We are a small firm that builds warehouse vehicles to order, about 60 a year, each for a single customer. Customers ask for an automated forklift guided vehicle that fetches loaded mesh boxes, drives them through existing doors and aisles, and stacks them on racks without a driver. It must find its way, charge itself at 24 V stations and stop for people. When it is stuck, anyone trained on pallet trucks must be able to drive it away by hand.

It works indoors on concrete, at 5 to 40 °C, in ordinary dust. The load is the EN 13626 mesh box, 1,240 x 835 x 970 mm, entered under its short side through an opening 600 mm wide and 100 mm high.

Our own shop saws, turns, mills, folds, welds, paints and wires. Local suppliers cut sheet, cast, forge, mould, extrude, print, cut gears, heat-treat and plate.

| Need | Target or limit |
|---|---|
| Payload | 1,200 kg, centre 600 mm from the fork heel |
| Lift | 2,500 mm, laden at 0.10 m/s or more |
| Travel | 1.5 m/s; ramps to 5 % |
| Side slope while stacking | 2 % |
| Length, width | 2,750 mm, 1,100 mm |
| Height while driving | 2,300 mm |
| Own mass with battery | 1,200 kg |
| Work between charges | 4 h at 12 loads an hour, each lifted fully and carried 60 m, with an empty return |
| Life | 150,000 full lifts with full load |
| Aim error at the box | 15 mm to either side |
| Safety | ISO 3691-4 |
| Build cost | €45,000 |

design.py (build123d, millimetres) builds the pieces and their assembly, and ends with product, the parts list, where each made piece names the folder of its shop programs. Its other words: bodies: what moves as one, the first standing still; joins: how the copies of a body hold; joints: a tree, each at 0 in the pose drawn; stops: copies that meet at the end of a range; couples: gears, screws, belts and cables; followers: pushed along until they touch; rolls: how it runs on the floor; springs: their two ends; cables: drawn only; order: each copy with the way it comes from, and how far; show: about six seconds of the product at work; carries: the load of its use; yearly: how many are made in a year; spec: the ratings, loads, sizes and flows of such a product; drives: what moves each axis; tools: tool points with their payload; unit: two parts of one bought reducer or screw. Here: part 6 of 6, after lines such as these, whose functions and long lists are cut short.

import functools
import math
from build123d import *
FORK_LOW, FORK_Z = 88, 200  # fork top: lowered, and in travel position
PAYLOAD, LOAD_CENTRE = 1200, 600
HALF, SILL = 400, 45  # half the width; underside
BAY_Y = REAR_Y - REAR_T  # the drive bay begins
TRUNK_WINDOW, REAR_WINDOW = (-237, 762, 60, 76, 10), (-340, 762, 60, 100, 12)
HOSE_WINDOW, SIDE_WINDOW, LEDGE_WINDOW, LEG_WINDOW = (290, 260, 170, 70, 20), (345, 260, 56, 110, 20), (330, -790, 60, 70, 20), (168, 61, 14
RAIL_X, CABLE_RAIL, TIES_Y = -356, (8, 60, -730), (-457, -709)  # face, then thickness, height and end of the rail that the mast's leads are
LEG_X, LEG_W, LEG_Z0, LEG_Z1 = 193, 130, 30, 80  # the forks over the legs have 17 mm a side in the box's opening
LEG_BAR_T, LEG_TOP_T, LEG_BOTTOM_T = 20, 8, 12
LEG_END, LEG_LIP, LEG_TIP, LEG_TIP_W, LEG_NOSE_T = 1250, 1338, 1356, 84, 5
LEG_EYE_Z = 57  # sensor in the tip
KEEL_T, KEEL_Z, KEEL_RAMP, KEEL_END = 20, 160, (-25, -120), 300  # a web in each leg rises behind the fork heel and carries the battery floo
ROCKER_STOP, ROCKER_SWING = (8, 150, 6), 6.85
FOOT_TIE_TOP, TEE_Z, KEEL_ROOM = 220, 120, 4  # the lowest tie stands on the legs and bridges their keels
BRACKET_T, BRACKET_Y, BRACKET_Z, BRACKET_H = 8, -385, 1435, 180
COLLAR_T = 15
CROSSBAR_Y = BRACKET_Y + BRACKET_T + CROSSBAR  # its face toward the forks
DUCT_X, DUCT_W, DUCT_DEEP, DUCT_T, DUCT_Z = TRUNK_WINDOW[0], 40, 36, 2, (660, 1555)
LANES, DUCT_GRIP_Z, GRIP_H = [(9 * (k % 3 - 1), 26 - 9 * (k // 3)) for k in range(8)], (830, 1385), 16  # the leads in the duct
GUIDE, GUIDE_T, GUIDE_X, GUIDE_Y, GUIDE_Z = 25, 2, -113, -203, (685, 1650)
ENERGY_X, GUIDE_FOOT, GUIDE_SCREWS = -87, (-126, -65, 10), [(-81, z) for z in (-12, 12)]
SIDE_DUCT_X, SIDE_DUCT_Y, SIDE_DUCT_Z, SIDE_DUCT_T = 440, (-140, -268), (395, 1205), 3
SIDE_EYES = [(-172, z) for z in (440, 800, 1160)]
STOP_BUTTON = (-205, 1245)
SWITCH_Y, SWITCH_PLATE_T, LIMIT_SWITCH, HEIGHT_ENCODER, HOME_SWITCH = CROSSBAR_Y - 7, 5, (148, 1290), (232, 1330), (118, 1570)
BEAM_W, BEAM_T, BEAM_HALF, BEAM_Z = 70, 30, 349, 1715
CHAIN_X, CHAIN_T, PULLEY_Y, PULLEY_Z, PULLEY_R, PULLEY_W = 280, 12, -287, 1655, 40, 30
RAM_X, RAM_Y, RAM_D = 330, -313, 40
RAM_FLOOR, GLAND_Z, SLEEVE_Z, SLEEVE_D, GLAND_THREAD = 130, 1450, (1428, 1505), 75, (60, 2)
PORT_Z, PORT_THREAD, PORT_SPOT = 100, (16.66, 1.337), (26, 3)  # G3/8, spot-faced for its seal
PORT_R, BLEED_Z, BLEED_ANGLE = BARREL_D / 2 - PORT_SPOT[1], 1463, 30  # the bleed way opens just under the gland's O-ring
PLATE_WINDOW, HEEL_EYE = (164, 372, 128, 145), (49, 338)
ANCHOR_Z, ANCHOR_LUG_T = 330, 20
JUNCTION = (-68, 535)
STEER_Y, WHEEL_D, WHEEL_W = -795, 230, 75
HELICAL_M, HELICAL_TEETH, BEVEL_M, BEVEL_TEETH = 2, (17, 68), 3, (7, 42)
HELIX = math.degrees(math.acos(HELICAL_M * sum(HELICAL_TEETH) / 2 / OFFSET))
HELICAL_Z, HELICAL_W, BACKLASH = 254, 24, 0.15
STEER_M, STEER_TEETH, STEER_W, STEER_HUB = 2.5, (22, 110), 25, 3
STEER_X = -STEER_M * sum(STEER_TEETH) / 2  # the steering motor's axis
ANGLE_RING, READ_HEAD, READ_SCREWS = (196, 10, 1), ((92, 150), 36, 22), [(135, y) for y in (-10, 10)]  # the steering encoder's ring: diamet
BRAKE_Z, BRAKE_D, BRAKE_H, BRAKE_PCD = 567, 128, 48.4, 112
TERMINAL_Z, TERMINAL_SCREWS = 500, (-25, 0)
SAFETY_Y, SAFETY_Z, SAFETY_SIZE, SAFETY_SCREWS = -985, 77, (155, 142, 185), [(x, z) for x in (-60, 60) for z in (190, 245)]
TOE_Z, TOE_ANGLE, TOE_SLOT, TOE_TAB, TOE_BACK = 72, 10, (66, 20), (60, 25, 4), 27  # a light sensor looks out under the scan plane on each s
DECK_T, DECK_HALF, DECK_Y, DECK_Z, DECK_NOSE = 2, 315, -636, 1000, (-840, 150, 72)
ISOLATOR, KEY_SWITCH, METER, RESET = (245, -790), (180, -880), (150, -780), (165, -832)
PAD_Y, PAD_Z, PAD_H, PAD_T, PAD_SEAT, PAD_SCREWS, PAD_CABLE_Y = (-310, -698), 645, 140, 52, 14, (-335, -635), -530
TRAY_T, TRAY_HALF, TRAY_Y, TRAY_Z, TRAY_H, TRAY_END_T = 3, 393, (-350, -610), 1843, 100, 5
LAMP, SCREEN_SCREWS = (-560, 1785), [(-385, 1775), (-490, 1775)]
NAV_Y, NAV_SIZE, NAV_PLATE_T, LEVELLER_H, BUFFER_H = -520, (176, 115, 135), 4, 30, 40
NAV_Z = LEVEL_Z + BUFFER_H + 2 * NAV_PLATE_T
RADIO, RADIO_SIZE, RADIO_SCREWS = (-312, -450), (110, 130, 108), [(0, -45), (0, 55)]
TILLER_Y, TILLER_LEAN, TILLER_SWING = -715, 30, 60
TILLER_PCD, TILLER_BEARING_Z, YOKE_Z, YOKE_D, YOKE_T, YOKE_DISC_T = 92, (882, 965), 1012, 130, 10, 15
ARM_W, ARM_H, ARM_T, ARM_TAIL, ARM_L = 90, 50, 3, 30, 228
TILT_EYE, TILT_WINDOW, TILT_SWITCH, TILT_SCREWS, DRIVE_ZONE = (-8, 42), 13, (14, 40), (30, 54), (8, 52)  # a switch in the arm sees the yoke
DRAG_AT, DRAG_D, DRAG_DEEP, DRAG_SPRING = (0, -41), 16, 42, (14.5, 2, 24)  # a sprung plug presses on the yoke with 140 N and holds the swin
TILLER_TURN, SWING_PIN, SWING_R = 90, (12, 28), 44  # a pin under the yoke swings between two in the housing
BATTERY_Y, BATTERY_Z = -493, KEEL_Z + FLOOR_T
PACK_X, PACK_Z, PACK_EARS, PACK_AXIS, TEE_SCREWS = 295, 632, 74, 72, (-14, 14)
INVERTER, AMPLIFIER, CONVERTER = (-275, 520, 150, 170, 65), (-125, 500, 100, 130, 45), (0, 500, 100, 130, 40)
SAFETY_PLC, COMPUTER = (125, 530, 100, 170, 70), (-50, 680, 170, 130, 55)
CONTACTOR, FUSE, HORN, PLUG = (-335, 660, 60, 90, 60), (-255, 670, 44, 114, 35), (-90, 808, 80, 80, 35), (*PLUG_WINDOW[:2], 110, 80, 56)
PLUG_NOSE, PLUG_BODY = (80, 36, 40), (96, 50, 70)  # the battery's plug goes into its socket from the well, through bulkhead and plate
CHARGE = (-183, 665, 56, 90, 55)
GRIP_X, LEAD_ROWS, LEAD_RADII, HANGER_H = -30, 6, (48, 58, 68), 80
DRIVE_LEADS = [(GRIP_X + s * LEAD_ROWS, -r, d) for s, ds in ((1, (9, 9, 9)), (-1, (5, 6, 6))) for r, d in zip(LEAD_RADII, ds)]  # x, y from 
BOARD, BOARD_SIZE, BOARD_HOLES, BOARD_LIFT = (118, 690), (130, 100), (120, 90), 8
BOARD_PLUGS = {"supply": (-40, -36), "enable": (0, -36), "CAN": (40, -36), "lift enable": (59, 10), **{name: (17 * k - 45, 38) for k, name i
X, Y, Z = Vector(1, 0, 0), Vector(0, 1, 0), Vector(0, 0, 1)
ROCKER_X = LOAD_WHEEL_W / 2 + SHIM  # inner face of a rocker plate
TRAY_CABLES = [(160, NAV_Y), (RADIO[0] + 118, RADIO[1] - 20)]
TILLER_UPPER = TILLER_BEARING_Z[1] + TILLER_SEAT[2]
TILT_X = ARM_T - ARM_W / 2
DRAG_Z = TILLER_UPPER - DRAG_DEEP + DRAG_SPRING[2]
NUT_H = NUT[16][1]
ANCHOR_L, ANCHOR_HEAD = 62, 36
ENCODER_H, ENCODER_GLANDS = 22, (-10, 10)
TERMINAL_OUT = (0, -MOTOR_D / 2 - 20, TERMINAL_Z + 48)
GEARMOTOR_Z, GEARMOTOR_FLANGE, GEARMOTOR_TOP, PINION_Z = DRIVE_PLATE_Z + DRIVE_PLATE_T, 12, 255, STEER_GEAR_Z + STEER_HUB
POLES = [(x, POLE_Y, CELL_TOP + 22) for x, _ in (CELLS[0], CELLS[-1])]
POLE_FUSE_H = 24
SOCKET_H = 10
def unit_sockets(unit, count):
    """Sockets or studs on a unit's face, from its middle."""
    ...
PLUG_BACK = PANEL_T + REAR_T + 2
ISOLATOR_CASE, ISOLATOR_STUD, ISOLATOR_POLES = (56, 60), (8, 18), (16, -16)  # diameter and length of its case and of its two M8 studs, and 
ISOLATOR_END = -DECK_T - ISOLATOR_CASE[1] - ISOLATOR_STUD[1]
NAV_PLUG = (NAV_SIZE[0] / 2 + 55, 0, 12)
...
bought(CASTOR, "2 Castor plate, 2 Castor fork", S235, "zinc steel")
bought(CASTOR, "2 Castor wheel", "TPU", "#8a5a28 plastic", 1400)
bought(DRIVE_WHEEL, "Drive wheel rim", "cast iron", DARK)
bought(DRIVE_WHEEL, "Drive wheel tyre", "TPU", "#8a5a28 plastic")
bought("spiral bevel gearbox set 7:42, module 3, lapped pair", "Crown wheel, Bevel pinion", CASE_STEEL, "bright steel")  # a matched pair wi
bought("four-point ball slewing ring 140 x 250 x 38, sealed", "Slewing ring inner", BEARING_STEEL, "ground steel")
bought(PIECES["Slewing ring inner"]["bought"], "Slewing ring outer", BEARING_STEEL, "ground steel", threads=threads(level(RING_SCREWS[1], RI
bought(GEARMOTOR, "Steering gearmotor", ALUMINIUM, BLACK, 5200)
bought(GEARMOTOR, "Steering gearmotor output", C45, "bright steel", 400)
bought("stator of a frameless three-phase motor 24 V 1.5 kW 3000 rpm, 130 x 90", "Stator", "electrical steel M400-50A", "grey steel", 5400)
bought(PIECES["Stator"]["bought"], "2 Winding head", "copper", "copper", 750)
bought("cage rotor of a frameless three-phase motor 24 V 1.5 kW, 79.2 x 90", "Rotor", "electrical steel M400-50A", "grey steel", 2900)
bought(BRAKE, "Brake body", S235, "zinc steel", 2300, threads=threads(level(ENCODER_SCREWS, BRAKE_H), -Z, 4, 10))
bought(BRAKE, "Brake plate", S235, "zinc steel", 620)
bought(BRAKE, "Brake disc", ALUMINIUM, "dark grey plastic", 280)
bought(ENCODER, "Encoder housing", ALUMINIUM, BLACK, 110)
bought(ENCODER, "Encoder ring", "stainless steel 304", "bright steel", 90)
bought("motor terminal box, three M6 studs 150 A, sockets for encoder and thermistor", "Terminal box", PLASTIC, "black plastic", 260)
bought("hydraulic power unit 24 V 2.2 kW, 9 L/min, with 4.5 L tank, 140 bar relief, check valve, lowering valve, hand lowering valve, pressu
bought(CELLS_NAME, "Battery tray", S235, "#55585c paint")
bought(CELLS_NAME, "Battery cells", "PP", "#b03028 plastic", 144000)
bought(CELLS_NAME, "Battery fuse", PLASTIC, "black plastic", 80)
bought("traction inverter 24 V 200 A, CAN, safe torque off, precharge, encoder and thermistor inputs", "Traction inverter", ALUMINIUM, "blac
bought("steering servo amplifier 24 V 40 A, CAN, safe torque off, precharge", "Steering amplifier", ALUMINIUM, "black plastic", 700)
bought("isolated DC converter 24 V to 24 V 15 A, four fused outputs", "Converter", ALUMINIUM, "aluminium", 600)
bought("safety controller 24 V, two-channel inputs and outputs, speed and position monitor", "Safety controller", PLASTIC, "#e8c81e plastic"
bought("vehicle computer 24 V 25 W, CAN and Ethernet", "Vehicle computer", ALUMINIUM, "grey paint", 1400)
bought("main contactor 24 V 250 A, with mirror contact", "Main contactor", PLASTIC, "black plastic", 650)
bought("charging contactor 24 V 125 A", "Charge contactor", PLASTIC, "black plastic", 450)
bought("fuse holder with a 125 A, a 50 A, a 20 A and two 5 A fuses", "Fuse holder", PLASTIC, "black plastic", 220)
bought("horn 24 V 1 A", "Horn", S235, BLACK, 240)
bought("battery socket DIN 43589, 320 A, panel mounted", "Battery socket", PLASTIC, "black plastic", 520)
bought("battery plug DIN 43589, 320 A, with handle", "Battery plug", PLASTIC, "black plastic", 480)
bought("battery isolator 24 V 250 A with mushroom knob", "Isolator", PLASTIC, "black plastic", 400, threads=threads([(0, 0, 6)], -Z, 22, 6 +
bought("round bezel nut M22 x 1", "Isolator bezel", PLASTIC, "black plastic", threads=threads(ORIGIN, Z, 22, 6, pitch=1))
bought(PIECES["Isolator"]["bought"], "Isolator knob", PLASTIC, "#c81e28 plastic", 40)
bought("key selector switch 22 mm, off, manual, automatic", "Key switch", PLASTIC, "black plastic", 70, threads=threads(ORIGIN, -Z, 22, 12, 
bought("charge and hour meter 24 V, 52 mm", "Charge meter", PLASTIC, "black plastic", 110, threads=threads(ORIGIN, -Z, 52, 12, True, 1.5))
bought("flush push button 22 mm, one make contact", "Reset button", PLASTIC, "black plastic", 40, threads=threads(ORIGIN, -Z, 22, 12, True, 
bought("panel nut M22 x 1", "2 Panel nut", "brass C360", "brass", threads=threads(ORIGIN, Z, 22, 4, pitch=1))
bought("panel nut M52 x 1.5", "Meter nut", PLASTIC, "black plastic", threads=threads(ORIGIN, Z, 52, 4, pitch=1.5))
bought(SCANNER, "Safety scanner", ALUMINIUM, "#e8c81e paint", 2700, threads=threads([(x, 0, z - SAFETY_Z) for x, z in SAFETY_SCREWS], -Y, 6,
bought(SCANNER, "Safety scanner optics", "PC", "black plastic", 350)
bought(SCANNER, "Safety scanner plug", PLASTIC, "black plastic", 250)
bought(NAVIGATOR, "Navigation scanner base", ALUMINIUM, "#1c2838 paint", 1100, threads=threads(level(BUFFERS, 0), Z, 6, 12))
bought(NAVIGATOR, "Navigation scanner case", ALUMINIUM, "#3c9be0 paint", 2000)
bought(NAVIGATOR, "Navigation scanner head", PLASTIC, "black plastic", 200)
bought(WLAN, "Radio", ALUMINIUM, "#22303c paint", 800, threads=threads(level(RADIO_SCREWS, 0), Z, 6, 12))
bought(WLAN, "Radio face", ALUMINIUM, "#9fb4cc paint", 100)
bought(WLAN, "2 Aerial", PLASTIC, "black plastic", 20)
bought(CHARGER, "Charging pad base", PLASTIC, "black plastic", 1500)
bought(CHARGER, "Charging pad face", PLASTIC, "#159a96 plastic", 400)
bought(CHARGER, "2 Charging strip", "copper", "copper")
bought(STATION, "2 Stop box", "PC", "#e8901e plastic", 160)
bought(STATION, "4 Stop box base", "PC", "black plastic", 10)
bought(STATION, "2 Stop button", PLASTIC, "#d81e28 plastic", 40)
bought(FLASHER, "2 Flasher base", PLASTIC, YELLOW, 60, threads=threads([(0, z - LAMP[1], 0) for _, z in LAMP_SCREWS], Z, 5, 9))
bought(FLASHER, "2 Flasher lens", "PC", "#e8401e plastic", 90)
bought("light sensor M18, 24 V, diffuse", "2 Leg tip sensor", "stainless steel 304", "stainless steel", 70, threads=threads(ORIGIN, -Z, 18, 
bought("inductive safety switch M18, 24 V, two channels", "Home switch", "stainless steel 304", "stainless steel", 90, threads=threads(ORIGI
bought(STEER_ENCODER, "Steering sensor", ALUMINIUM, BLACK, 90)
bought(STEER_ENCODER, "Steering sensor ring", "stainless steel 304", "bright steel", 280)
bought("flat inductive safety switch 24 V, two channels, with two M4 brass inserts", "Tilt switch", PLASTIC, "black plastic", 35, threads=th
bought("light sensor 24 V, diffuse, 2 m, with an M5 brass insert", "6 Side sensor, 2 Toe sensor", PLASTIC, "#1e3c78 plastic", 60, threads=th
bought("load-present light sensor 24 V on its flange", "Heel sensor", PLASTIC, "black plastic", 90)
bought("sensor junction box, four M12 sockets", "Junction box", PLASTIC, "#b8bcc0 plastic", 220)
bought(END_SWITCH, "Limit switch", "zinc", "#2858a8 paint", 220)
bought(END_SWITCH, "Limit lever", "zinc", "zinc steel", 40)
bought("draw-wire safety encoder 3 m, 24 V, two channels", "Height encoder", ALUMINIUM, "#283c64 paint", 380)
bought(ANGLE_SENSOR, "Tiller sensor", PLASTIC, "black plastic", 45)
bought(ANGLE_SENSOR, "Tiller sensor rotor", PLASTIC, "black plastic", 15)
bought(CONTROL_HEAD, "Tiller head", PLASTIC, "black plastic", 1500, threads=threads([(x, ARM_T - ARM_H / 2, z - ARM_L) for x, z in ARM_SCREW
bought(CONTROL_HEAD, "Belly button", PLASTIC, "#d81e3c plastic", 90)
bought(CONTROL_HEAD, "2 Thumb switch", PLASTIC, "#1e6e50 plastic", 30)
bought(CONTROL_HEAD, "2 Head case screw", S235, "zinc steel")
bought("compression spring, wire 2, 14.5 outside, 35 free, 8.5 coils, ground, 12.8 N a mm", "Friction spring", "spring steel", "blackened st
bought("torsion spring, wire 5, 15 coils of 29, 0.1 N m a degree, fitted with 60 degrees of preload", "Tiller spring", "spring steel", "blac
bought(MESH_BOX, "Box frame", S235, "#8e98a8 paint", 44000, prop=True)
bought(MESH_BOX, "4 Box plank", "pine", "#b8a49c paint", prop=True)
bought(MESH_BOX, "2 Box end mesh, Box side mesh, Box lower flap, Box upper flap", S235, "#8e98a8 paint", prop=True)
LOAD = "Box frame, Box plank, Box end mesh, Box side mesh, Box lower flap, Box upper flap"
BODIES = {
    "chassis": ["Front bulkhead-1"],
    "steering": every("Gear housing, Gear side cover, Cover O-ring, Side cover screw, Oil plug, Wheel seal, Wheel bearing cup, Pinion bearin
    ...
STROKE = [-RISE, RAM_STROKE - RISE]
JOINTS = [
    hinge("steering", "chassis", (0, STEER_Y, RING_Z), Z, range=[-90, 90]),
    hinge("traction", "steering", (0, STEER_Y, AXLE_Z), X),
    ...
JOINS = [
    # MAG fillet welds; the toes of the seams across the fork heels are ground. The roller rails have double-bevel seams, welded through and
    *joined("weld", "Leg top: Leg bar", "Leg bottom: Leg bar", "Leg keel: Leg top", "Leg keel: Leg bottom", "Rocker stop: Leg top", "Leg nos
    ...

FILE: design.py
ROLLS = {"along": list(-Y), "driven_by": "traction",
         "wheels": [["traction", "Drive wheel tyre-1"], *[[f"load wheel-{k}", f"Load wheel tyre-{k}"] for k in range(1, 5)], *[[copy.lower(), copy] for copy in every("Castor wheel")]]}


# ================================================================ order of assembly
ASIDE = []  # groups that are built on the bench first


def put(names, *moves, **more):
    """One step; the moves lead from the place outward."""
    step = {"put": [names] if names[0] == "@" else every(names), **more}
    if len(moves) == 1:
        step.update({"from": list(moves[0].normalized()), "travel": moves[0].length})
    elif moves:
        step["path"] = [list(move) for move in moves]
    return [step]


def each(names, *moves):
    return [step for name in names.split(", ") for step in put(name, *moves)]


def both(names, *moves):
    """The first half of each piece's copies from the right, the second from the left."""
    halves = [(c[:len(c) // 2], c[len(c) // 2:]) for c in map(every, names.split(", "))]
    return [step for pair in halves for s, half in zip(SIDES, pair) for step in put(", ".join(half), *[Vector(s * m.X, m.Y, m.Z) for m in moves])]


def group(name, *steps):
    ASIDE.append({"group": name, "steps": sum(steps, [])})
    return "@" + name


def leg(k):
    return group(f"leg {k}", put(f"Leg bottom-{k}"), put(f"Leg bar-{2 * k - 1}", -50 * X), put(f"Leg bar-{2 * k}", 50 * X), put(f"Leg keel-{k}", 50 * Z), put(f"Rocker stop-{k}", 30 * Z),
                 put(f"Leg nose-{k}", 50 * Y), put(f"Leg top-{k}", 120 * Z))


def load_wheel(k):
    rings = [put(f"Load wheel bearing inner-{2 * k - i}, Load wheel bearing outer-{2 * k - i}", 30 * s * X) for i, s in ((1, 1), (0, -1))]
    return put(group(f"load wheel {k}", put(f"Load wheel hub-{k}, Load wheel tyre-{k}"), *rings), 100 * X)


def rocker(k):
    a, b = 2 * k - 1, 2 * k
    return group(f"rocker {k}", put(f"Rocker plate-{b}"), put(f"Load axle-{a}+{b}", 30 * X), put(f"Shim ring-{2 * a}+{2 * b}", 100 * X), load_wheel(a), load_wheel(b), put(f"Shim ring-{2 * a - 1}+{2 * b - 1}", 30 * X), put(f"Rocker plate-{a}", 30 * X))


def thrust_pad(k):
    return each(f"Thrust shim-{k}, Thrust pad-{k}", 30 * Plane(ROLLERS[k - 1]).z_dir)


def on_stubs(*numbers):
    return [step for k in numbers for way in [X if k % 2 else -X] for step in put(f"Mast roller-{k}, Roller bearing inner-{k}", 50 * way) + put(f"Stub circlip-{k}", 30 * way) + thrust_pad(k)]


def head_roller(k, s):
    pin = group(f"head pin {k - 6}", put(f"Head pin-{k - 6}"), thrust_pad(k))
    return put(f"Mast roller-{k}, Roller bearing inner-{k}", 150 * Y) + put(pin, 60 * s * X)


def cylinder(k):
    ram = group(f"ram {k}", put(f"Ram-{k}"), put(f"Ram collar-{k}", -60 * Z), put(f"Ram collar screw-{k}", -70 * Z))
    gland = group(f"gland {k}", put(f"Gland-{k}"), put(f"Gland O-ring-{k}", -30 * Z), put(f"Rod seal-{k}", 50 * Z), put(f"Wiper-{k}", 20 * Z))
    return group(f"cylinder {k}", put(f"Barrel-{k}"), put(f"Cylinder base-{k}", -40 * Z), put(f"Head sleeve-{k}", 40 * Z), put(ram, 1400 * Z), put(gland, 300 * Z),
                 put(f"Bleed nipple-{k}", 30 * Plane(SLEEVES[k - 1]).x_dir))


def bearing(name, k, move):
    return put(f"{name} bearing inner-{k}, {name} bearing outer-{k}", move)


CHASSIS_STEPS = [
    put("Front bulkhead"), put("Battery floor", -50 * Y), put("Battery stop", 50 * Z), put("Backing pad", -50 * Y), put(leg(1), -150 * Z), put(leg(2), -150 * Z), put("Rear bulkhead", -50 * Y), both("Side plate", 50 * X),
    each("Drive cheek, Castor shelf, Ledge web, Drive ledge", -260 * Y), put("Top plate", 50 * Z), put("Cable rail", -450 * Y),
    put("Trunk grommet, Hose grommet, Side grommet, Leg grommet", -30 * Y), put("Ledge grommet", 40 * Z), put("Keel grommet", 40 * X),
    put(rocker(1), -120 * Z), put(rocker(2), -120 * Z), both("Rocker pin", 160 * X), put("Rocker circlip-1+3", 20 * X), put("Rocker circlip-2+4", -20 * X), put("Leg tip sensor", 70 * Y),
    *[put(f"Castor plate-{k}, Castor fork-{k}, Castor wheel-{k}", -150 * Z) for k in (1, 2)], put("Castor screw", -140 * Z),
]
BAY_STEPS = [
    put(group("tiller bearing", put("Tiller housing"), bearing("Tiller", 1, -40 * Z), bearing("Tiller", 2, 40 * Z), put("Swing pin-1+2", 30 * Z)), 50 * Z), put("Tiller housing screw", -50 * Z, -450 * Y),
    put(group("electrical plate", put("Electrical plate"), put("Traction inverter, Steering amplifier, Converter, Safety controller, Vehicle computer, Main contactor, Charge contactor, Fuse holder, Horn, Battery socket", -50 * Y),
              put("Unit screw", -100 * Y), each("Board spacer, Output board, Board screw", -100 * Y)), -500 * Y), put("Electrical plate screw", -500 * Y),
    put("Rear grommet", -200 * Y), put("Cable tie", in_place="tied"),
]
MOTOR = group(
    "traction motor", put("Motor tube"), put("Stator, Winding head", 160 * Z), put("Stator screw", 30 * Y), put(group("lower shield", put("Lower shield"), each("Motor seal, Motor O-ring", -30 * Z), put("Wave washer", 120 * Z)), -30 * Z), put("Lower shield screw", -120 * Z),
    put(group("rotor", put("Motor shaft"), put("Rotor", 240 * Z), bearing("Motor", 1, -90 * Z)), 320 * Z),
    put(group("upper shield", put("Upper shield"), bearing("Motor", 2, -40 * Z), put("Shield circlip", -20 * Z)), 120 * Z), each("Upper shield screw, Rotor circlip", 120 * Z),
    put("Motor pinion key", 100 * X), each("Motor pinion, Motor circlip", -50 * Z), put("Brake key", 80 * X), put("Brake body, Brake plate, Brake disc", 90 * Z), put("Brake screw", 100 * Z),
    put("Encoder ring, Encoder housing", 40 * Z), put("Encoder screw", 50 * Z), each("Terminal box, Terminal box screw", -70 * Y), put("Steering sensor ring", -160 * Z))
GEARBOX = [
    put("Gear housing"), put("Wheel seal", -80 * X), each("Wheel bearing shim-1, Wheel bearing cup-1", 170 * X), each("Pinion bearing shim-1, Pinion bearing cup-1", 120 * Z),
    put(group("layshaft", put("Bevel pinion"), each("Pinion bearing cone-1, Bearing spacer, Pinion bearing cone-2", 110 * Z)), 150 * Z), each("Pinion bearing cup-2, Pinion bearing shim-2, Cup circlip, Gear spacer", 80 * Z),
    put("Helical wheel key", 10 * Plane(LAYSHAFT).x_dir, 60 * Z), each("Helical wheel, Pinion circlip", 60 * Z),
    put("Wheel shaft", -200 * X), each("Wheel bearing cone-1, Crown spacer", 170 * X), put("Crown key", 10 * Y, 110 * X), each("Crown wheel, Wheel bearing cone-2, End washer-3, Shaft end screw", 110 * X),
    put(group("side cover", put("Gear side cover"), put("Cover O-ring", -30 * X), each("Wheel bearing shim-2, Wheel bearing cup-2", -40 * X), put("Oil plug", 30 * X)), 80 * X), put("Side cover screw", 80 * X),
    put("Drive wheel rim, Drive wheel tyre", -120 * X), put("Wheel screw", -70 * X), each("Dowel, Gear cover, Gear cover screw, Breather, Steering gear", 60 * Z), put("Slewing ring inner, Slewing ring outer", 50 * Z),
]
DRIVE_UNIT = group(
    "drive unit", *GEARBOX, each("Drive plate, Slewing ring screw", 70 * Z), put(MOTOR, 30 * Z, 140 * Z, lead=math.pi * HELICAL_M * HELICAL_TEETH[0] / math.sin(math.radians(HELIX)), at=[0, STEER_Y, HELICAL_Z]), put("Turret screw", 380 * Z),
    put("Steering stop", -120 * Z), each("Steering stop screw, Steering sensor, Steering sensor screw", 90 * Z),
    put("Steering gearmotor, Steering gearmotor output", 110 * Z), put("Gearmotor screw", 300 * Z), put("Steering pinion key", 8 * Plane(STEER_SHAFT).x_dir, -50 * Z), each("Steering pinion, Steering circlip", -50 * Z),
    each("Pinion guard, Pinion guard screw", -110 * Z))
OUTER_MAST = group(
    "outer mast", put("Foot tie"), both("Mast lug-1+2", 50 * X), put("Outer upright right, Outer upright left", 50 * Y), both("Cylinder foot", -60 * Z), put("Mast lug-3+4", -50 * Y), put("Mast tie", -50 * Y),
    both("Head bracket, Sensor duct", 50 * X), put("Cylinder collar", -50 * Z), put("Crossbar", 200 * Z), put("Guard strip, Switch plate", -50 * Z), put("Home switch tab", 50 * Z), put("Cable duct, Guide pad", 50 * Y),
    put("Duct grip", -50 * Y), put("Mast guard", -80 * Y), each("Guard washer, Guard screw", -60 * Y))
MAST_STEPS = [
    each("Tee block, Tee screw", 300 * Y),
    put(cylinder(1), 1600 * Z), put(cylinder(2), 1600 * Z), each("End washer-1+2, Cylinder screw", -50 * Z), both("Port fitting", -30 * X, 300 * Y),
    each("Anchor nut-1+3, Chain anchor-1+2", 300 * Z), put("Anchor nut-2+4", -50 * Z, 300 * Y),
    put(group("inner mast", put("Head beam"), put("Inner upright, Switch flag", 50 * Y), each("Lower tie, Limit cam", -50 * Y), both("Roller rail, Foot stub", 50 * X), put("Pulley hanger", -50 * Z), on_stubs(1, 2)), 1700 * Z),
    put("Ram head screw", 80 * Z), head_roller(7, 1), head_roller(8, -1), both("Head pin screw", 60 * X),
    put("Limit switch, Limit lever, Height encoder", 300 * Y), put("Limit switch screw, Height encoder screw", 300 * Y), put("Home switch", -120 * Y),
    put(group("carriage", put("Carriage plate"), put("Fork top", -50 * Z), put("Fork bar", -500 * Z), put("Fork doubler", -80 * Z), put("Fork tip", -80 * Z), put("Carriage cheek", -50 * Y), put("Carriage band", 50 * Y), both("Anchor lug", 50 * X),
              put("Carriage stub-1+3", 50 * X), put("Carriage stub-2+4", -50 * X), on_stubs(3, 4, 5, 6), put("Anchor nut-5+7", 50 * Z), put("Chain anchor-3+4", 75 * Z, -80 * Y), put("Anchor nut-6+8", -30 * Z, -80 * Y),
              put("Heel sensor, Junction box", -280 * Y), put("Heel sensor screw, Junction box screw", -280 * Y)), 1700 * Z),
    *[put(f"Chain pulley-{k}, Pulley bearing inner-{k}", 250 * Y) for k in (1, 2)], both("Pulley pin, Pulley pin screw", -70 * X, 200 * Y), both("Stub circlip-7+8", 8 * X, 200 * Y),
    each("Carriage stop, Carriage stop screw", 60 * Z),
    put(group("chain guide", put("Chain guide"), each("Guide arm, Guide foot", -50 * Y)), 400 * Y), each("Guide washer, Guide screw", 300 * Y),
    *[put(f"Stop box-{k}, Stop box base-{2 * k - 1}+{2 * k}, Stop button-{k}", 80 * s * X) for k, s in enumerate(SIDES, 1)], both("Stop box screw", 120 * X), put("Side sensor", 100 * Y), both("Side sensor screw", 40 * X),
]
GANTRY = group(
    "gantry", put("Gantry beam"), put("Gantry post", 50 * Y), put("Post plate", 50 * Y), both("Tray end", 50 * X), put("Gantry tray", 130 * Z),
    put("Levelling screw", -130 * Z), put("Levelling nut-1+2+3", 60 * Z), put("Levelling nut-4+5+6", 60 * Z))
ORDER = sum([
    *CHASSIS_STEPS, put(OUTER_MAST, 900 * Z), put("Mast bolt", -560 * Y), *BAY_STEPS, put(DRIVE_UNIT, -500 * Y), put("Drive plate screw", 540 * Z), put("Hydraulic unit", -500 * Y), put("Pack screw", -500 * Y), *MAST_STEPS,
    put("Battery tray, Battery cells, Battery fuse", 1800 * Z), put("Hold-down", 250 * Z), put("Hold-down screw", -50 * Y, 200 * Z), put("Battery plug", 70 * Y, 200 * Z), put("Battery lid", 200 * Z, -800 * Y), each("Lid washer, Lid screw", 400 * Y),
    put("Deck pillar", 50 * Z), put(group("deck", put("Deck wall"), put("Deck top", 150 * Z), put("Isolator", -130 * Z), each("Isolator bezel, Isolator knob", 100 * Z),
                                      put("Key switch, Charge meter, Reset button", 100 * Z), put("Panel nut, Meter nut", -130 * Z)), 200 * Z), put("Deck screw", 50 * Z),
    each("Friction spring, Friction plug", 70 * Z),
    put(group("tiller column", put("Tiller shaft"), each("Yoke disc, Yoke cheek", 50 * Z), put("Stop buffer", 100 * Z), put("Yoke pin", 140 * X), put("Swing pin-3", -40 * Z)), 200 * Z), put("Tiller circlip", -50 * Z, -450 * Y), put("Tiller sensor, Tiller sensor rotor", -40 * Z, -450 * Y),
    put("Tiller sensor screw", -40 * Z, -450 * Y), each("Lead pillar, Lead grip, Lead grip screw", -40 * Z, -400 * Y),
    put(group("tiller", put("Tiller arm"), put("Tilt switch", 4 * X, -100 * Plane(ARM).z_dir), put("Tilt switch screw", 30 * Plane(ARM).y_dir),
              put("Tiller head, Belly button, Thumb switch, Head case screw", 150 * Plane(ARM).z_dir), put("Tiller head screw", -40 * Plane(ARM).y_dir), put("Tiller spring", -120 * Plane(ARM).z_dir)), 150 * Plane(ARM).z_dir),
    put("Tiller pivot", 140 * X), both("Pivot circlip", 20 * X),
    put(group("hood", put("Hood"), put("Hood ledge", 50 * Z)), -500 * Y), put("Hood screw", 150 * Z),

    put(group("skirt", put("Skirt"), put("Skirt rail", -80 * Z), each("Skirt top, Roof post, Scanner roof", 60 * Z), put("Scanner hanger, Sensor tab", 60 * Y),
              put("Toe sensor", 60 * Z), put("Toe sensor screw", -40 * Z), put("Skirt top screw", 30 * Z), put("Safety scanner, Safety scanner optics, Safety scanner plug", -260 * Z), put("Safety scanner screw", 50 * Y)), -550 * Y),
    both("Skirt screw", 40 * X), put("Side cover", 40 * X), put("Charging side cover", -40 * X), both("Cover screw, Cover pull", 40 * X),
    put("Charging pad base, Charging pad face, Charging strip", -60 * X), put("Charging pad screw", -80 * X),
    put(GANTRY, -300 * Y), each("Clamp plate, Clamp screw", 250 * Y),
    put(group("navigation scanner", put("Navigation scanner base, Navigation scanner case, Navigation scanner head"), each("Scanner seat, Rubber buffer, Levelling plate, Buffer screw", -50 * Z)), 50 * Z),
    put("Levelling nut-7+8+9", 12 * Z, -150 * Y),
    put("Grommet", 30 * Z), put("Radio, Radio face, Aerial", 50 * Z), put("Radio screw", -110 * Z), both("Side screen, Screen screw", 40 * X),
    *[put(f"Flasher base-{k}, Flasher lens-{k}", 40 * s * X) for k, s in enumerate(SIDES, 1)], both("Flasher screw", -30 * X, -100 * Z), put(LOAD, 1300 * Y),
], [])

# ================================================================ cables, hoses and chains where they run inside
RED, BLACK_LEAD, GREY, ORANGE = "red rubber", "black rubber", "grey rubber", "orange rubber"


def cable(d, finish, *corners):
    """A run through corners (x, y, z) or (x, y, z, body), each bent at 3.2 diameters, or at a radius given after the body."""
    at = [Vector(*c[:3]) for c in corners]
    ways = [(b - a).normalized() for a, b in zip(at, at[1:])]
    through = []
    for c, p, u, v in zip(corners, at, ways[:1] + ways, ways + ways[-1:]):
        back = (c[4] if len(c) > 4 else 3.2 * d) * math.tan(math.radians(u.get_angle(v)) / 2)
        for q, way in ((p - u * back, u), (p + v * back, v)):
            if not through or (q - Vector(through[-1][1])).length > 0.5:
                through.append([c[3] if len(c) > 3 else "chassis", [round(k, 2) for k in q], [round(k, 4) for k in way]])
    return {"d": d, "finish": finish, "through": through}


def port(unit, k, y):
    """From a unit's socket, or a plug of the output board, out to the plane y."""
    if unit == BOARD:
        (x, z), out = BOARD_PLUGS[k], BOARD_LIFT + 2
    else:
        (x, z), out = unit_sockets(unit, SOCKETS[unit])[k], unit[4] + SOCKET_H
    return [(unit[0] + x, PANEL_Y - out, unit[1] + z), (unit[0] + x, y, unit[1] + z)]


def link(d, finish, a, b, *by):
    return cable(d, finish, *port(*a), *by, *port(*b)[::-1])


def feed(d, finish, a, *rest):
    return cable(d, finish, *port(*a), *rest)


def trunk(k, top):
    """Lane k: along the rail beside the battery, through the front bulkhead and up the mast's duct."""
    x, y, z = DUCT_X + LANES[k][0], CROSSBAR_Y + LANES[k][1], TRUNK_WINDOW[1] - 26 + 7 * k
    return [(-150, -708, z), (-290, -752, z), (RAIL_X + 3.1, -752, z), (RAIL_X + 3.1, -377, z), (x, -377, z), (x, y, z), (x, y, top)]


def to_gantry(k):
    """On from the duct, over the crossbar and up the left post."""
    *lane, top = trunk(k, 1520 + 7 * (k // 3))
    return [*lane, top, (DUCT_X + 10, -400, top[2]), (-201, -395 - 7 * k, 1610), (-201, -395 - 7 * k, TRAY_Z - 16 - 7 * k)]


def side_way(s, k):
    """From the drive bay's ledge down, and beside the battery toward the mast."""
    x, z = s * (332 + 7 * k), 236 + 9 * k
    return [(x - s * 20, -772, 424 + 6 * k), (x - s * 20, -772, z), (x, -700, z), (x, -480, z)]


def crossing(s, k, y):
    """From a socket on the right to a ledge; to the left one, under the units."""
    return [(100, y, 424 + 6 * k), (40, -695, 424 + 6 * k), (-250, -695, 424 + 6 * k)] if s < 0 else [(200, -775, 424 + 6 * k)]


def to_side_duct(s, k):
    z = 236 + 9 * k
    return [*side_way(s, k), (s * 368, -420, z), (s * 368, -285, z), (s * 374, -285, 340 - 7 * k), (s * 404, -285, 386 - 7 * k), (s * 404, -240, 386 - 7 * k)]


def to_leg_tip(s):
    x, over, high = s * LEG_X, s * (LEG_X + ROCKER_X + 5), LEG_Z1 - LEG_TOP_T - 3.5
    down, z = s * LEG_WINDOW[0], LEG_WINDOW[1]
    return [(s * 190, -705, 625), (s * 190, -705, 424), (down, -640, 424), (down, -640, z), (down, KEEL_END + 30, z), (over, 520, high), (over, 800, high), (x, 950, LEG_EYE_Z), (x, LEG_TIP - 45, LEG_EYE_Z)]


def round_the_axis(k, *rest):
    """Lead k leaves the grip and winds once round the steering axis; the loop opens and closes as the drive turns, so that the lead only bends."""
    x, y, _ = DRIVE_LEADS[k]
    r, row, over = -y, x - GRIP_X, 770 - y
    height = lambda eighths: 740 + row - 4.5 * eighths
    loop = [(sx * r, STEER_Y + sy * r, height(2 * i + 1), body, r) for i, (sx, sy, body) in enumerate(((1, -1, "chassis"), (1, 1, "chassis"), (-1, 1, "steering"), (-1, -1, "steering")))]
    return [(x, -760, over), (x, STEER_Y + y, over), (x, STEER_Y + y, height(0), "chassis", -x), *loop, (row - GRIP_X, STEER_Y + y, height(8), "steering", row - GRIP_X),
            *[(*p, "steering") for p in ((row - GRIP_X, STEER_Y + y, 660), *rest)]]


def lift_chain(s):  # a leaf chain, drawn round
    x, fixed, moving = s * CHAIN_X, PULLEY_Y - PULLEY_R, PULLEY_Y + PULLEY_R
    head = NUT_H + 4 + ANCHOR_HEAD
    return cable(CHAIN_T, "blackened steel", (x, fixed, BRACKET_Z + COLLAR_T + head), (x, fixed, PULLEY_Z + PULLEY_R, "mast", PULLEY_R), (x, moving, PULLEY_Z + PULLEY_R, "mast", PULLEY_R), (x, moving, ANCHOR_Z + ANCHOR_LUG_T + head, "carriage"))


PUMP_STUD, VALVE_END, BATTERY_POLE = (PACK_X - 80, BAY_Y - PACK_AXIS - 37), BAY_Y + 8 - 2 * PACK_AXIS, [(x, BATTERY_Y + y, BATTERY_Z + z) for x, y, z in POLES]
EYE_X, LOOP_R, LOOP_Z = SIDE_DUCT_X - SIDE_DUCT_T - 9, 75, 330
on_arm = lambda *points: [(*(ARM * Pos(*p)).position, "tiller tilt") for p in points]
on_drive = lambda *points: [(x, STEER_Y + y, z) for x, y, z in points]
ENCODER_OUT, SIGNAL_Z, PLUG_OUT = BRAKE_Z + BRAKE_H + ENCODER_H / 2, TERMINAL_Z + 20, PANEL_Y + PLUG_BACK + PLUG_BODY[2]
# Rails: battery 24 V, 180 Ah -> 200 A fuse on its pole -> 320 A plug -> isolator -> main contactor -> traction inverter (80 A, 200 A for seconds) and pump (125 A), all in 35 mm2;
#   it only creeps while it lifts. Contactor -> 50 A fuse -> steering amplifier (15 A, 40 A peak), 10 mm2. Ahead of the contactor, two 5 A fuses -> logic and precharge of inverter and amplifier.
#   20 A fuse -> converter, 24 V, 15 A -> safety controller, computer, output board, meter and every sensor.
#   Charging pad, 100 A -> charge contactor, shut only at the station, so that the strips are dead elsewhere -> 125 A fuse -> isolator. Each unit's minus goes back to the plug;
#   grey and thin black cables have several cores. The frame carries no current.
# Traction motor: inverter, three 25 mm2 cores; its encoder: safety controller, and with the thermistor straight to the inverter; its brake: output board, 1.25 A.
# Steering motor and its encoder: amplifier, one hybrid cable; absolute steering angle: safety controller and amplifier. Pump contactor, lowering valve, horn and flashers: output board, 5 A in all.
# To the safety controller, in two channels: stop buttons, safety scanner, key, wheel speed, steering angle, fork height, home switch, lift limit switch, tiller angle, tilt switch and belly button;
#   also the reset button and the oil pressure. It turns the scanner's field with the steering and allows 0.3 m/s with the forks over 500.
#   The scanner, or in manual mode the tiller's brake zones, open safe torque off on both drives and the board's enable: the brake closes, the pump stops, the valve shuts. The belly button reverses briefly, then stops.
#   Stop buttons, the key and faults also drop the main contactor, once the current has fallen; its mirror contact is read back.
#   The lift limit switch, or 130 bar, opens only the lift enable: the pump stops, and the truck can still lower and drive. Without power, the pack's hand valve lowers the load.
# Navigation scanner, radio, side, toe, tip and heel sensors: computer; the tiller's thumb switches reach it by CAN through the safety controller.
CABLES = [
    # power
    *[cable(11, colour, (PLUG[0] + dx, PLUG_OUT, PLUG[1]), (PLUG[0] + dx, PLUG_OUT + 40, PLUG[1]), (x, y, PLUG[1]), (x, y, top + up)) for colour, dx, up, (x, y, top) in ((RED, 20, POLE_FUSE_H, BATTERY_POLE[1]), (BLACK_LEAD, -20, 0, BATTERY_POLE[0]))],
    *[feed(9, colour, (*a, -735), (-338, -735, z), (-338, PAD_CABLE_Y + dy, z), (-338, PAD_CABLE_Y + dy, PAD_Z), (-HALF, PAD_CABLE_Y + dy, PAD_Z)) for a, colour, z, dy in (((CHARGE, 0), RED, 768, 8), ((PLUG, 0), BLACK_LEAD, 784, -8))],
    link(9, RED, (CHARGE, 3, -722), (FUSE, 3, -722)), link(5, GREY, (SAFETY_PLC, 10, -722), (CHARGE, 1, -708), (60, -708, 595), (-100, -708, 595)),
    feed(11, RED, (PLUG, 3, -740), (ISOLATOR[0] - 60, -740, 800), *[(ISOLATOR[0], ISOLATOR[1] + ISOLATOR_POLES[0], z) for z in (845, DECK_Z + ISOLATOR_END)]),
    feed(11, RED, (FUSE, 1, -860), (-120, -895, 800), (ISOLATOR[0], -895, 800), *[(ISOLATOR[0], ISOLATOR[1] + ISOLATOR_POLES[1], z) for z in (845, DECK_Z + ISOLATOR_END)]),
    link(11, RED, (FUSE, 0, -730), (CONTACTOR, 0, -730)), link(11, RED, (CONTACTOR, 2, -735), (INVERTER, 0, -735)), link(11, BLACK_LEAD, (PLUG, 1, -790), (INVERTER, 1, -790)),
    feed(11, RED, (CONTACTOR, 3, -768), (-150, -768, 775), (PUMP_STUD[0], -768, PACK_Z + 135), (*PUMP_STUD, PACK_Z + 135)),
    feed(11, BLACK_LEAD, (PLUG, 2, -780), (PUMP_STUD[0], -780, PACK_Z + 175), (*PUMP_STUD, PACK_Z + 175)),
    link(9, RED, (CONTACTOR, 3, -722), (FUSE, 4, -722)), link(7, RED, (FUSE, 5, -712), (AMPLIFIER, 0, -712)), link(7, BLACK_LEAD, (INVERTER, 1, -728), (AMPLIFIER, 5, -728)),
    link(4, RED, (FUSE, 6, -712), (INVERTER, 6, -712)), link(4, RED, (FUSE, 7, -702), (AMPLIFIER, 6, -702)),
    link(5, RED, (FUSE, 2, -706), (CONVERTER, 0, -706)), link(5, BLACK_LEAD, (AMPLIFIER, 5, -700), (CONVERTER, 5, -700)),
    # drive unit
    *[feed(9, ORANGE, (INVERTER, 3 + k, -745), (-200, -745, 818 + 10 * k), *round_the_axis(k, *on_drive((x, TERMINAL_OUT[1] + y, 600), (x, TERMINAL_OUT[1] + y, TERMINAL_OUT[2]))))
      for k, (x, y) in enumerate(((-5, 3), (5, 3), (0, -6)))],
    feed(5, BLACK_LEAD, (BOARD, "brake", -700), (60, -735, 818), *round_the_axis(3, *on_drive((LEAD_RADII[0] / 2, -LEAD_RADII[0], BRAKE_Z + BRAKE_H)))),
    feed(6, GREY, (SAFETY_PLC, 0, -740), (90, -740, 828), *round_the_axis(4, *on_drive((ENCODER_GLANDS[1], -60, ENCODER_OUT), (ENCODER_GLANDS[1], -36, ENCODER_OUT)))),
    feed(6, GREY, (INVERTER, 8, -735), (-215, -735, 838), *round_the_axis(5, *on_drive((48, TERMINAL_OUT[1], 600), (48, TERMINAL_OUT[1], SIGNAL_Z), (25, TERMINAL_OUT[1], SIGNAL_Z)))),
    cable(6, GREY, *[(*p, "steering") for p in on_drive((ENCODER_GLANDS[0], -36, ENCODER_OUT), (ENCODER_GLANDS[0], -55, ENCODER_OUT), (-48, TERMINAL_OUT[1], ENCODER_OUT), (-48, TERMINAL_OUT[1], SIGNAL_Z), (-25, TERMINAL_OUT[1], SIGNAL_Z))]),
    feed(9, ORANGE, (AMPLIFIER, 1, -735), (STEER_X + 20, -735, 720), (STEER_X, STEER_Y, 720), (STEER_X, STEER_Y, GEARMOTOR_Z + GEARMOTOR_TOP)),
    feed(5, GREY, (AMPLIFIER, 3, -700), (-60, -703, 440), (110, -712, 440), *on_drive((110, 50, GEARMOTOR_Z + 12), (110, READ_HEAD[1] / 2, GEARMOTOR_Z + 12))),
    feed(5, GREY, (SAFETY_PLC, 17, -730), *on_drive((125, 50, GEARMOTOR_Z + 12), (125, READ_HEAD[1] / 2, GEARMOTOR_Z + 12))),
    # control supply, CAN and the stop circuit on the plate
    link(6, GREY, (CONVERTER, 3, -704), (SAFETY_PLC, 5, -728)), link(6, GREY, (CONVERTER, 1, -706), (COMPUTER, 12, -706)), link(6, GREY, (CONVERTER, 2, -700), (BOARD, "supply", -700)),
    link(5, GREY, (COMPUTER, 7, -714), (AMPLIFIER, 2, -714)), link(5, GREY, (AMPLIFIER, 4, -714), (INVERTER, 2, -722), (-240, -722, 470)), link(5, GREY, (COMPUTER, 13, -720), (SAFETY_PLC, 1, -720)),
    link(5, GREY, (COMPUTER, 6, -704), (BOARD, "CAN", -704)), link(5, GREY, (SAFETY_PLC, 2, -728), (BOARD, "enable", -690)), link(5, GREY, (SAFETY_PLC, 4, -722), (CONTACTOR, 1, -712), (60, -708, 625), (-80, -708, 625)),
    link(5, GREY, (SAFETY_PLC, 15, -724), (BOARD, "lift enable", -724)), link(5, GREY, (SAFETY_PLC, 12, -722), (INVERTER, 7, -714), (60, -708, 462), (-150, -708, 462)),
    link(5, GREY, (SAFETY_PLC, 16, -728), (AMPLIFIER, 7, -708), (60, -708, 472)), feed(5, GREY, (SAFETY_PLC, 19, -745), (PACK_X - 95, -822, PACK_Z + 40), (PACK_X + 9, -822, PACK_Z + 21), (PACK_X + 9, VALVE_END - 35, PACK_Z + 21)),
    link(5, BLACK_LEAD, (BOARD, "horn", -690), (HORN, 0, -690)),
    feed(5, BLACK_LEAD, (BOARD, "pump", -745), (PUMP_STUD[0] - 12, -745, PACK_Z + 155), (PUMP_STUD[0] - 12, PUMP_STUD[1] + 12, PACK_Z + 155)),
    feed(5, BLACK_LEAD, (BOARD, "valve", -830), (PACK_X - 25, -830, PACK_Z), (PACK_X - 25, VALVE_END - 55, PACK_Z)),
    # deck, tiller and personnel scanner
    feed(5, GREY, (SAFETY_PLC, 3, -800), (*KEY_SWITCH, 800), (*KEY_SWITCH, DECK_Z - 45)), feed(5, GREY, (CONVERTER, 4, -692), (-35, -706, 600), (90, -712, 650), (*METER, 800), (*METER, DECK_Z - 40)),
    feed(5, GREY, (SAFETY_PLC, 18, -790), (*RESET, 800), (*RESET, DECK_Z - 45)), feed(5, GREY, (SAFETY_PLC, 6, -735), (70, -760, 858), (20, -750, 858), (12, TILLER_Y - 23, 858)),
    feed(6, BLACK_LEAD, (SAFETY_PLC, 13, -722), (70, TILLER_Y, 780), (0, TILLER_Y, 780), (0, TILLER_Y, YOKE_Z + 3, "tiller swing"), *on_arm((0, -18.2, 0), (0, -18.2, 30), (0, 0, 70), (0, 0, ARM_L - 125))),
    cable(4, BLACK_LEAD, *on_arm(*[(TILT_X + TILT_SWITCH[0] / 2, 0, z) for z in (TILT_EYE[1] + TILT_SWITCH[1] / 2, ARM_L - 125)])),
    feed(5, BLACK_LEAD, (COMPUTER, 5, -706), (110, -712, 690), (215, -940, 470), (215, -940, TOE_Z), *[tuple((TOES[0] * Pos(x, 0, 9)).position) for x in (-60, -22)]),
    cable(5, BLACK_LEAD, *[tuple((at * Pos(0, -s * 30, 9)).position) for at, s in zip(TOES, SIDES)]),
    feed(6, BLACK_LEAD, (SAFETY_PLC, 7, -745), (230, -930, 470), (230, -930, SAFETY_Z + SAFETY_PLUG[2]), (150, SAFETY_Y + SAFETY_PLUG[1], SAFETY_Z + SAFETY_PLUG[2]), tuple(SAFETY.position + SAFETY_PLUG)),
    # gantry and mast
    feed(6, GREY, (COMPUTER, 0, -708), *to_gantry(0), (-201, NAV_Y, TRAY_Z - 16), (TRAY_CABLES[0][0] + 4, NAV_Y, TRAY_Z - 26), (TRAY_CABLES[0][0] + 4, NAV_Y, NAV_Z + NAV_PLUG[2]), tuple(NAV.position + NAV_PLUG)),
    feed(6, GREY, (COMPUTER, 1, -708), *to_gantry(1), (*TRAY_CABLES[1], TRAY_Z - 23), (*TRAY_CABLES[1], TRAY_Z + RADIO_PLUG[2]), tuple(Vector(*RADIO, TRAY_Z) + RADIO_PLUG)),
    *[feed(5, BLACK_LEAD, (BOARD, plug, -700), *to_gantry(k), (-201, LAMP[0], TRAY_Z - 16 - 7 * k), (s * 340, LAMP[0], TRAY_Z - 16 - 7 * k), (s * 365, *LAMP), (s * TRAY_HALF, *LAMP))
      for k, s, plug in ((2, 1, "right flasher"), (3, -1, "left flasher"))],
    feed(5, GREY, (SAFETY_PLC, 14, -722), (90, -708, 764), *trunk(4, 1524), (DUCT_X, -360, 1524), (HOME_SWITCH[0] - 40, -360, 1524), (HOME_SWITCH[0], -395, 1530), (HOME_SWITCH[0], -395, HOME_SWITCH[1]), (HOME_SWITCH[0], SWITCH_Y - 27, HOME_SWITCH[1])),
    feed(6, BLACK_LEAD, (COMPUTER, 3, -708), *trunk(5, 1600), (-150, -230, 1690), (ENERGY_X, GUIDE_Y, 1690), (ENERGY_X, GUIDE_Y, GUIDE_Z[1])),
    feed(5, GREY, (SAFETY_PLC, 8, -722), (70, -708, 778), *trunk(6, 1422), (DUCT_X + 6, -349, 1422), (-140, -342, 1422), (LIMIT_SWITCH[0], -342, 1422), (LIMIT_SWITCH[0], -343, 1222), (LIMIT_SWITCH[0], -310, 1222), (LIMIT_SWITCH[0], -310, LIMIT_SWITCH[1] - 40)),
    feed(5, GREY, (SAFETY_PLC, 20, -726), (60, -708, 785), *trunk(7, 1430), (DUCT_X + 15, -349, 1430), (-140, -342, 1430), (220, -342, 1430), (220, -343, 1260), (220, -307, 1260), (220, -307, HEIGHT_ENCODER[1] - 25)),
    cable(20, "black plastic", (ENERGY_X, GUIDE_Y, GUIDE_Z[1]), *[(ENERGY_X, GUIDE_Y + k * LOOP_R, LOOP_Z, "mast", LOOP_R) for k in (0, 2)], (ENERGY_X, GUIDE_Y + 2 * LOOP_R, JUNCTION[1] - 38, "carriage")),  # an energy chain, drawn round; its loop rises half as far as the forks, as the mast does
    cable(5, GREY, *[(*p, "carriage") for p in ((HEEL_EYE[0], -59, HEEL_EYE[1]), (HEEL_EYE[0], -82, HEEL_EYE[1]), (HEEL_EYE[0], -82, JUNCTION[1]), (JUNCTION[0] + 29, -70, JUNCTION[1]))]),
    cable(1.5, "bright steel", (HEIGHT_ENCODER[0], SWITCH_Y + 30, HEIGHT_ENCODER[1] + 32), (HEIGHT_ENCODER[0], SWITCH_Y + 30, BEAM_Z, "mast")),  # draw wire
    # along both sides
    *[feed(5, BLACK_LEAD, (SAFETY_PLC, k, -730), *crossing(s, 2, -730), *to_side_duct(s, 2), (s * 404, -240, STOP_BUTTON[1] - 38)) for k, s in ((11, 1), (9, -1))],
    *[feed(5, BLACK_LEAD, (COMPUTER, k, -712), (s * 290, -775, 700) if s < 0 else (190, -775, 660), *([(200, -775, 430)] if s > 0 else []), *to_side_duct(s, 1), (s * EYE_X, -180, 379), (s * EYE_X, -180, SIDE_EYES[0][1] - 30)) for k, s in ((11, 1), (8, -1))],
    *[cable(5, BLACK_LEAD, (s * EYE_X, -180, low + 30), (s * EYE_X, -180, high - 30)) for s in SIDES for (_, low), (_, high) in zip(SIDE_EYES, SIDE_EYES[1:])],
    *[feed(5, BLACK_LEAD, (COMPUTER, k, -705), *to_leg_tip(s)) for k, s in ((10, 1), (9, -1))],
    # pressure hoses and lift chains
    cable(14, BLACK_LEAD, (PACK_X + 35, VALVE_END - 22, PACK_Z), (PACK_X + 35, -815, PACK_Z), (PACK_X + 35, -815, 278), (355, -600, 278), (355, -378, 278), (200, -335, 278), (0, -326, 278), (0, -326, TEE_Z + 42)),
    *[cable(14, BLACK_LEAD, (s * 38, -326, TEE_Z - 16), (s * 80, -326, TEE_Z - 16), (s * 160, RAM_Y, PORT_Z), (s * (RAM_X - PORT_R - 25), RAM_Y, PORT_Z)) for s in SIDES],
    *[lift_chain(s) for s in SIDES],
]

product = {
    "name": "Driverless high-lift pallet stacker",
    "yearly": 60,

    "pieces": PIECES,
    "bodies": BODIES,
    "joins": JOINS,
    "joints": JOINTS,
    "couples": [
        {"follows": "layshaft", "drive": "traction", "ratio": -BEVEL_TEETH[1] / BEVEL_TEETH[0], "between": ["Bevel pinion-1", "Crown wheel-1"], "unit": True},
        {"follows": "rotor", "drive": "layshaft", "ratio": -HELICAL_TEETH[1] / HELICAL_TEETH[0], "between": ["Motor pinion-1", "Helical wheel-1"]},
        {"follows": "steering pinion", "drive": "steering", "ratio": -STEER_TEETH[1] / STEER_TEETH[0], "between": ["Steering pinion-1", "Steering gear-1"]},
        {"follows": "carriage", "drive": "mast", "ratio": 1, "cable": True},
    ],
    "followers": [{"joint": "limit lever", "between": ["Limit lever-1", "Limit cam-1"], "toward": -1}],
    "drives": [
        {"joint": "traction", "by": ["Stator-1", "Rotor-1"], "rated": 106, "peak": 300, "speed": 750, "brake": True},  # 1.5 kW at 3000 rpm through 24:1; 1.5 m/s
        {"joint": "steering", "by": ["Steering gearmotor-1", "Steering gearmotor output-1"], "rated": 140, "peak": 280, "speed": 60},  # 300 W through 250:1
        {"joint": "mast", "by": ["Barrel-1", "Ram-1"], "rated": 29000, "peak": 31400, "speed": 58},  # two 40 mm plungers, sealed in their glands: what friction leaves of 2.2 kW at 9 L/min, and of 140 bar at the relief valve
    ],
    "tools": [{"on": "Fork top-1", "at": [0, LOAD_CENTRE, FORK_Z], "payload_kg": PAYLOAD}],
    "stops": [{"joint": "mast", "at": STROKE[0], "between": ["Ram collar-1", "Cylinder base-1"]}, {"joint": "mast", "at": STROKE[1], "between": ["Ram collar-1", "Gland-1"]},
              *[{"joint": f"rocker-{k}", "at": s * ROCKER_SWING, "between": [f"Rocker plate-{plate}", f"Rocker stop-{k}"]} for k, plate in ((1, 2), (2, 3)) for s in SIDES],
              *[{"joint": "tiller swing", "at": s * TILLER_TURN, "between": ["Swing pin-3", f"Swing pin-{k}"]} for k, s in enumerate(SIDES, 1)],
              *[{"joint": "tiller tilt", "at": at, "between": ["Tiller arm-1", f"Stop buffer-{k}"]} for k, at in enumerate((0, TILLER_SWING), 1)]],
    "springs": [{"copy": "Tiller spring-1", "from": ["tiller swing", list(PIVOT.position + SPRING_TIPS[1])], "to": ["tiller tilt", list(PIVOT.position + SPRING_TIPS[0])]},
                {"copy": "Friction spring-1", **{end: ["chassis", [DRAG_AT[0], TILLER_Y + DRAG_AT[1], z]] for end, z in (("from", TILLER_UPPER - DRAG_DEEP), ("to", DRAG_Z))}}],
    "cables": CABLES,
    "rolls": ROLLS,
    "carries": [{"on": every("Fork top"), "newtons": PAYLOAD * 9.81}],
    "order": ASIDE + ORDER,
    "show": [{"move": {"traction": 500, "scanner head": 720}, "seconds": 1.5}, {"move": {"steering": 70, "scanner head": 1200}, "seconds": 1}, {"move": {"steering": 0, "scanner head": 1680}, "seconds": 1},
             {"move": {"mast": 900, "scanner head": 2640}, "seconds": 2}, {"move": {"traction": 0, "scanner head": 3360}, "seconds": 1.5}, {"move": {"mast": 0, "scanner head": 4320}, "seconds": 2}],
    "spec": {"grams": 950000, "volts": 24,  # the mass is an estimate, with the battery and without the box
             "loads": [{"in": "Barrel-1", "bar": 165}],  # a jolt of the raised load, on the oil that the check valve traps
             "flows": [{"of": "oil", "bar": 165, "in": [s * (RAM_X - PORT_R - 20), RAM_Y, PORT_Z], "out": [s * RAM_X, RAM_Y, RAM_FLOOR + 20], "bore": 6} for s in SIDES]},  # from each port to under its ram; the valves are in the pump pack
}
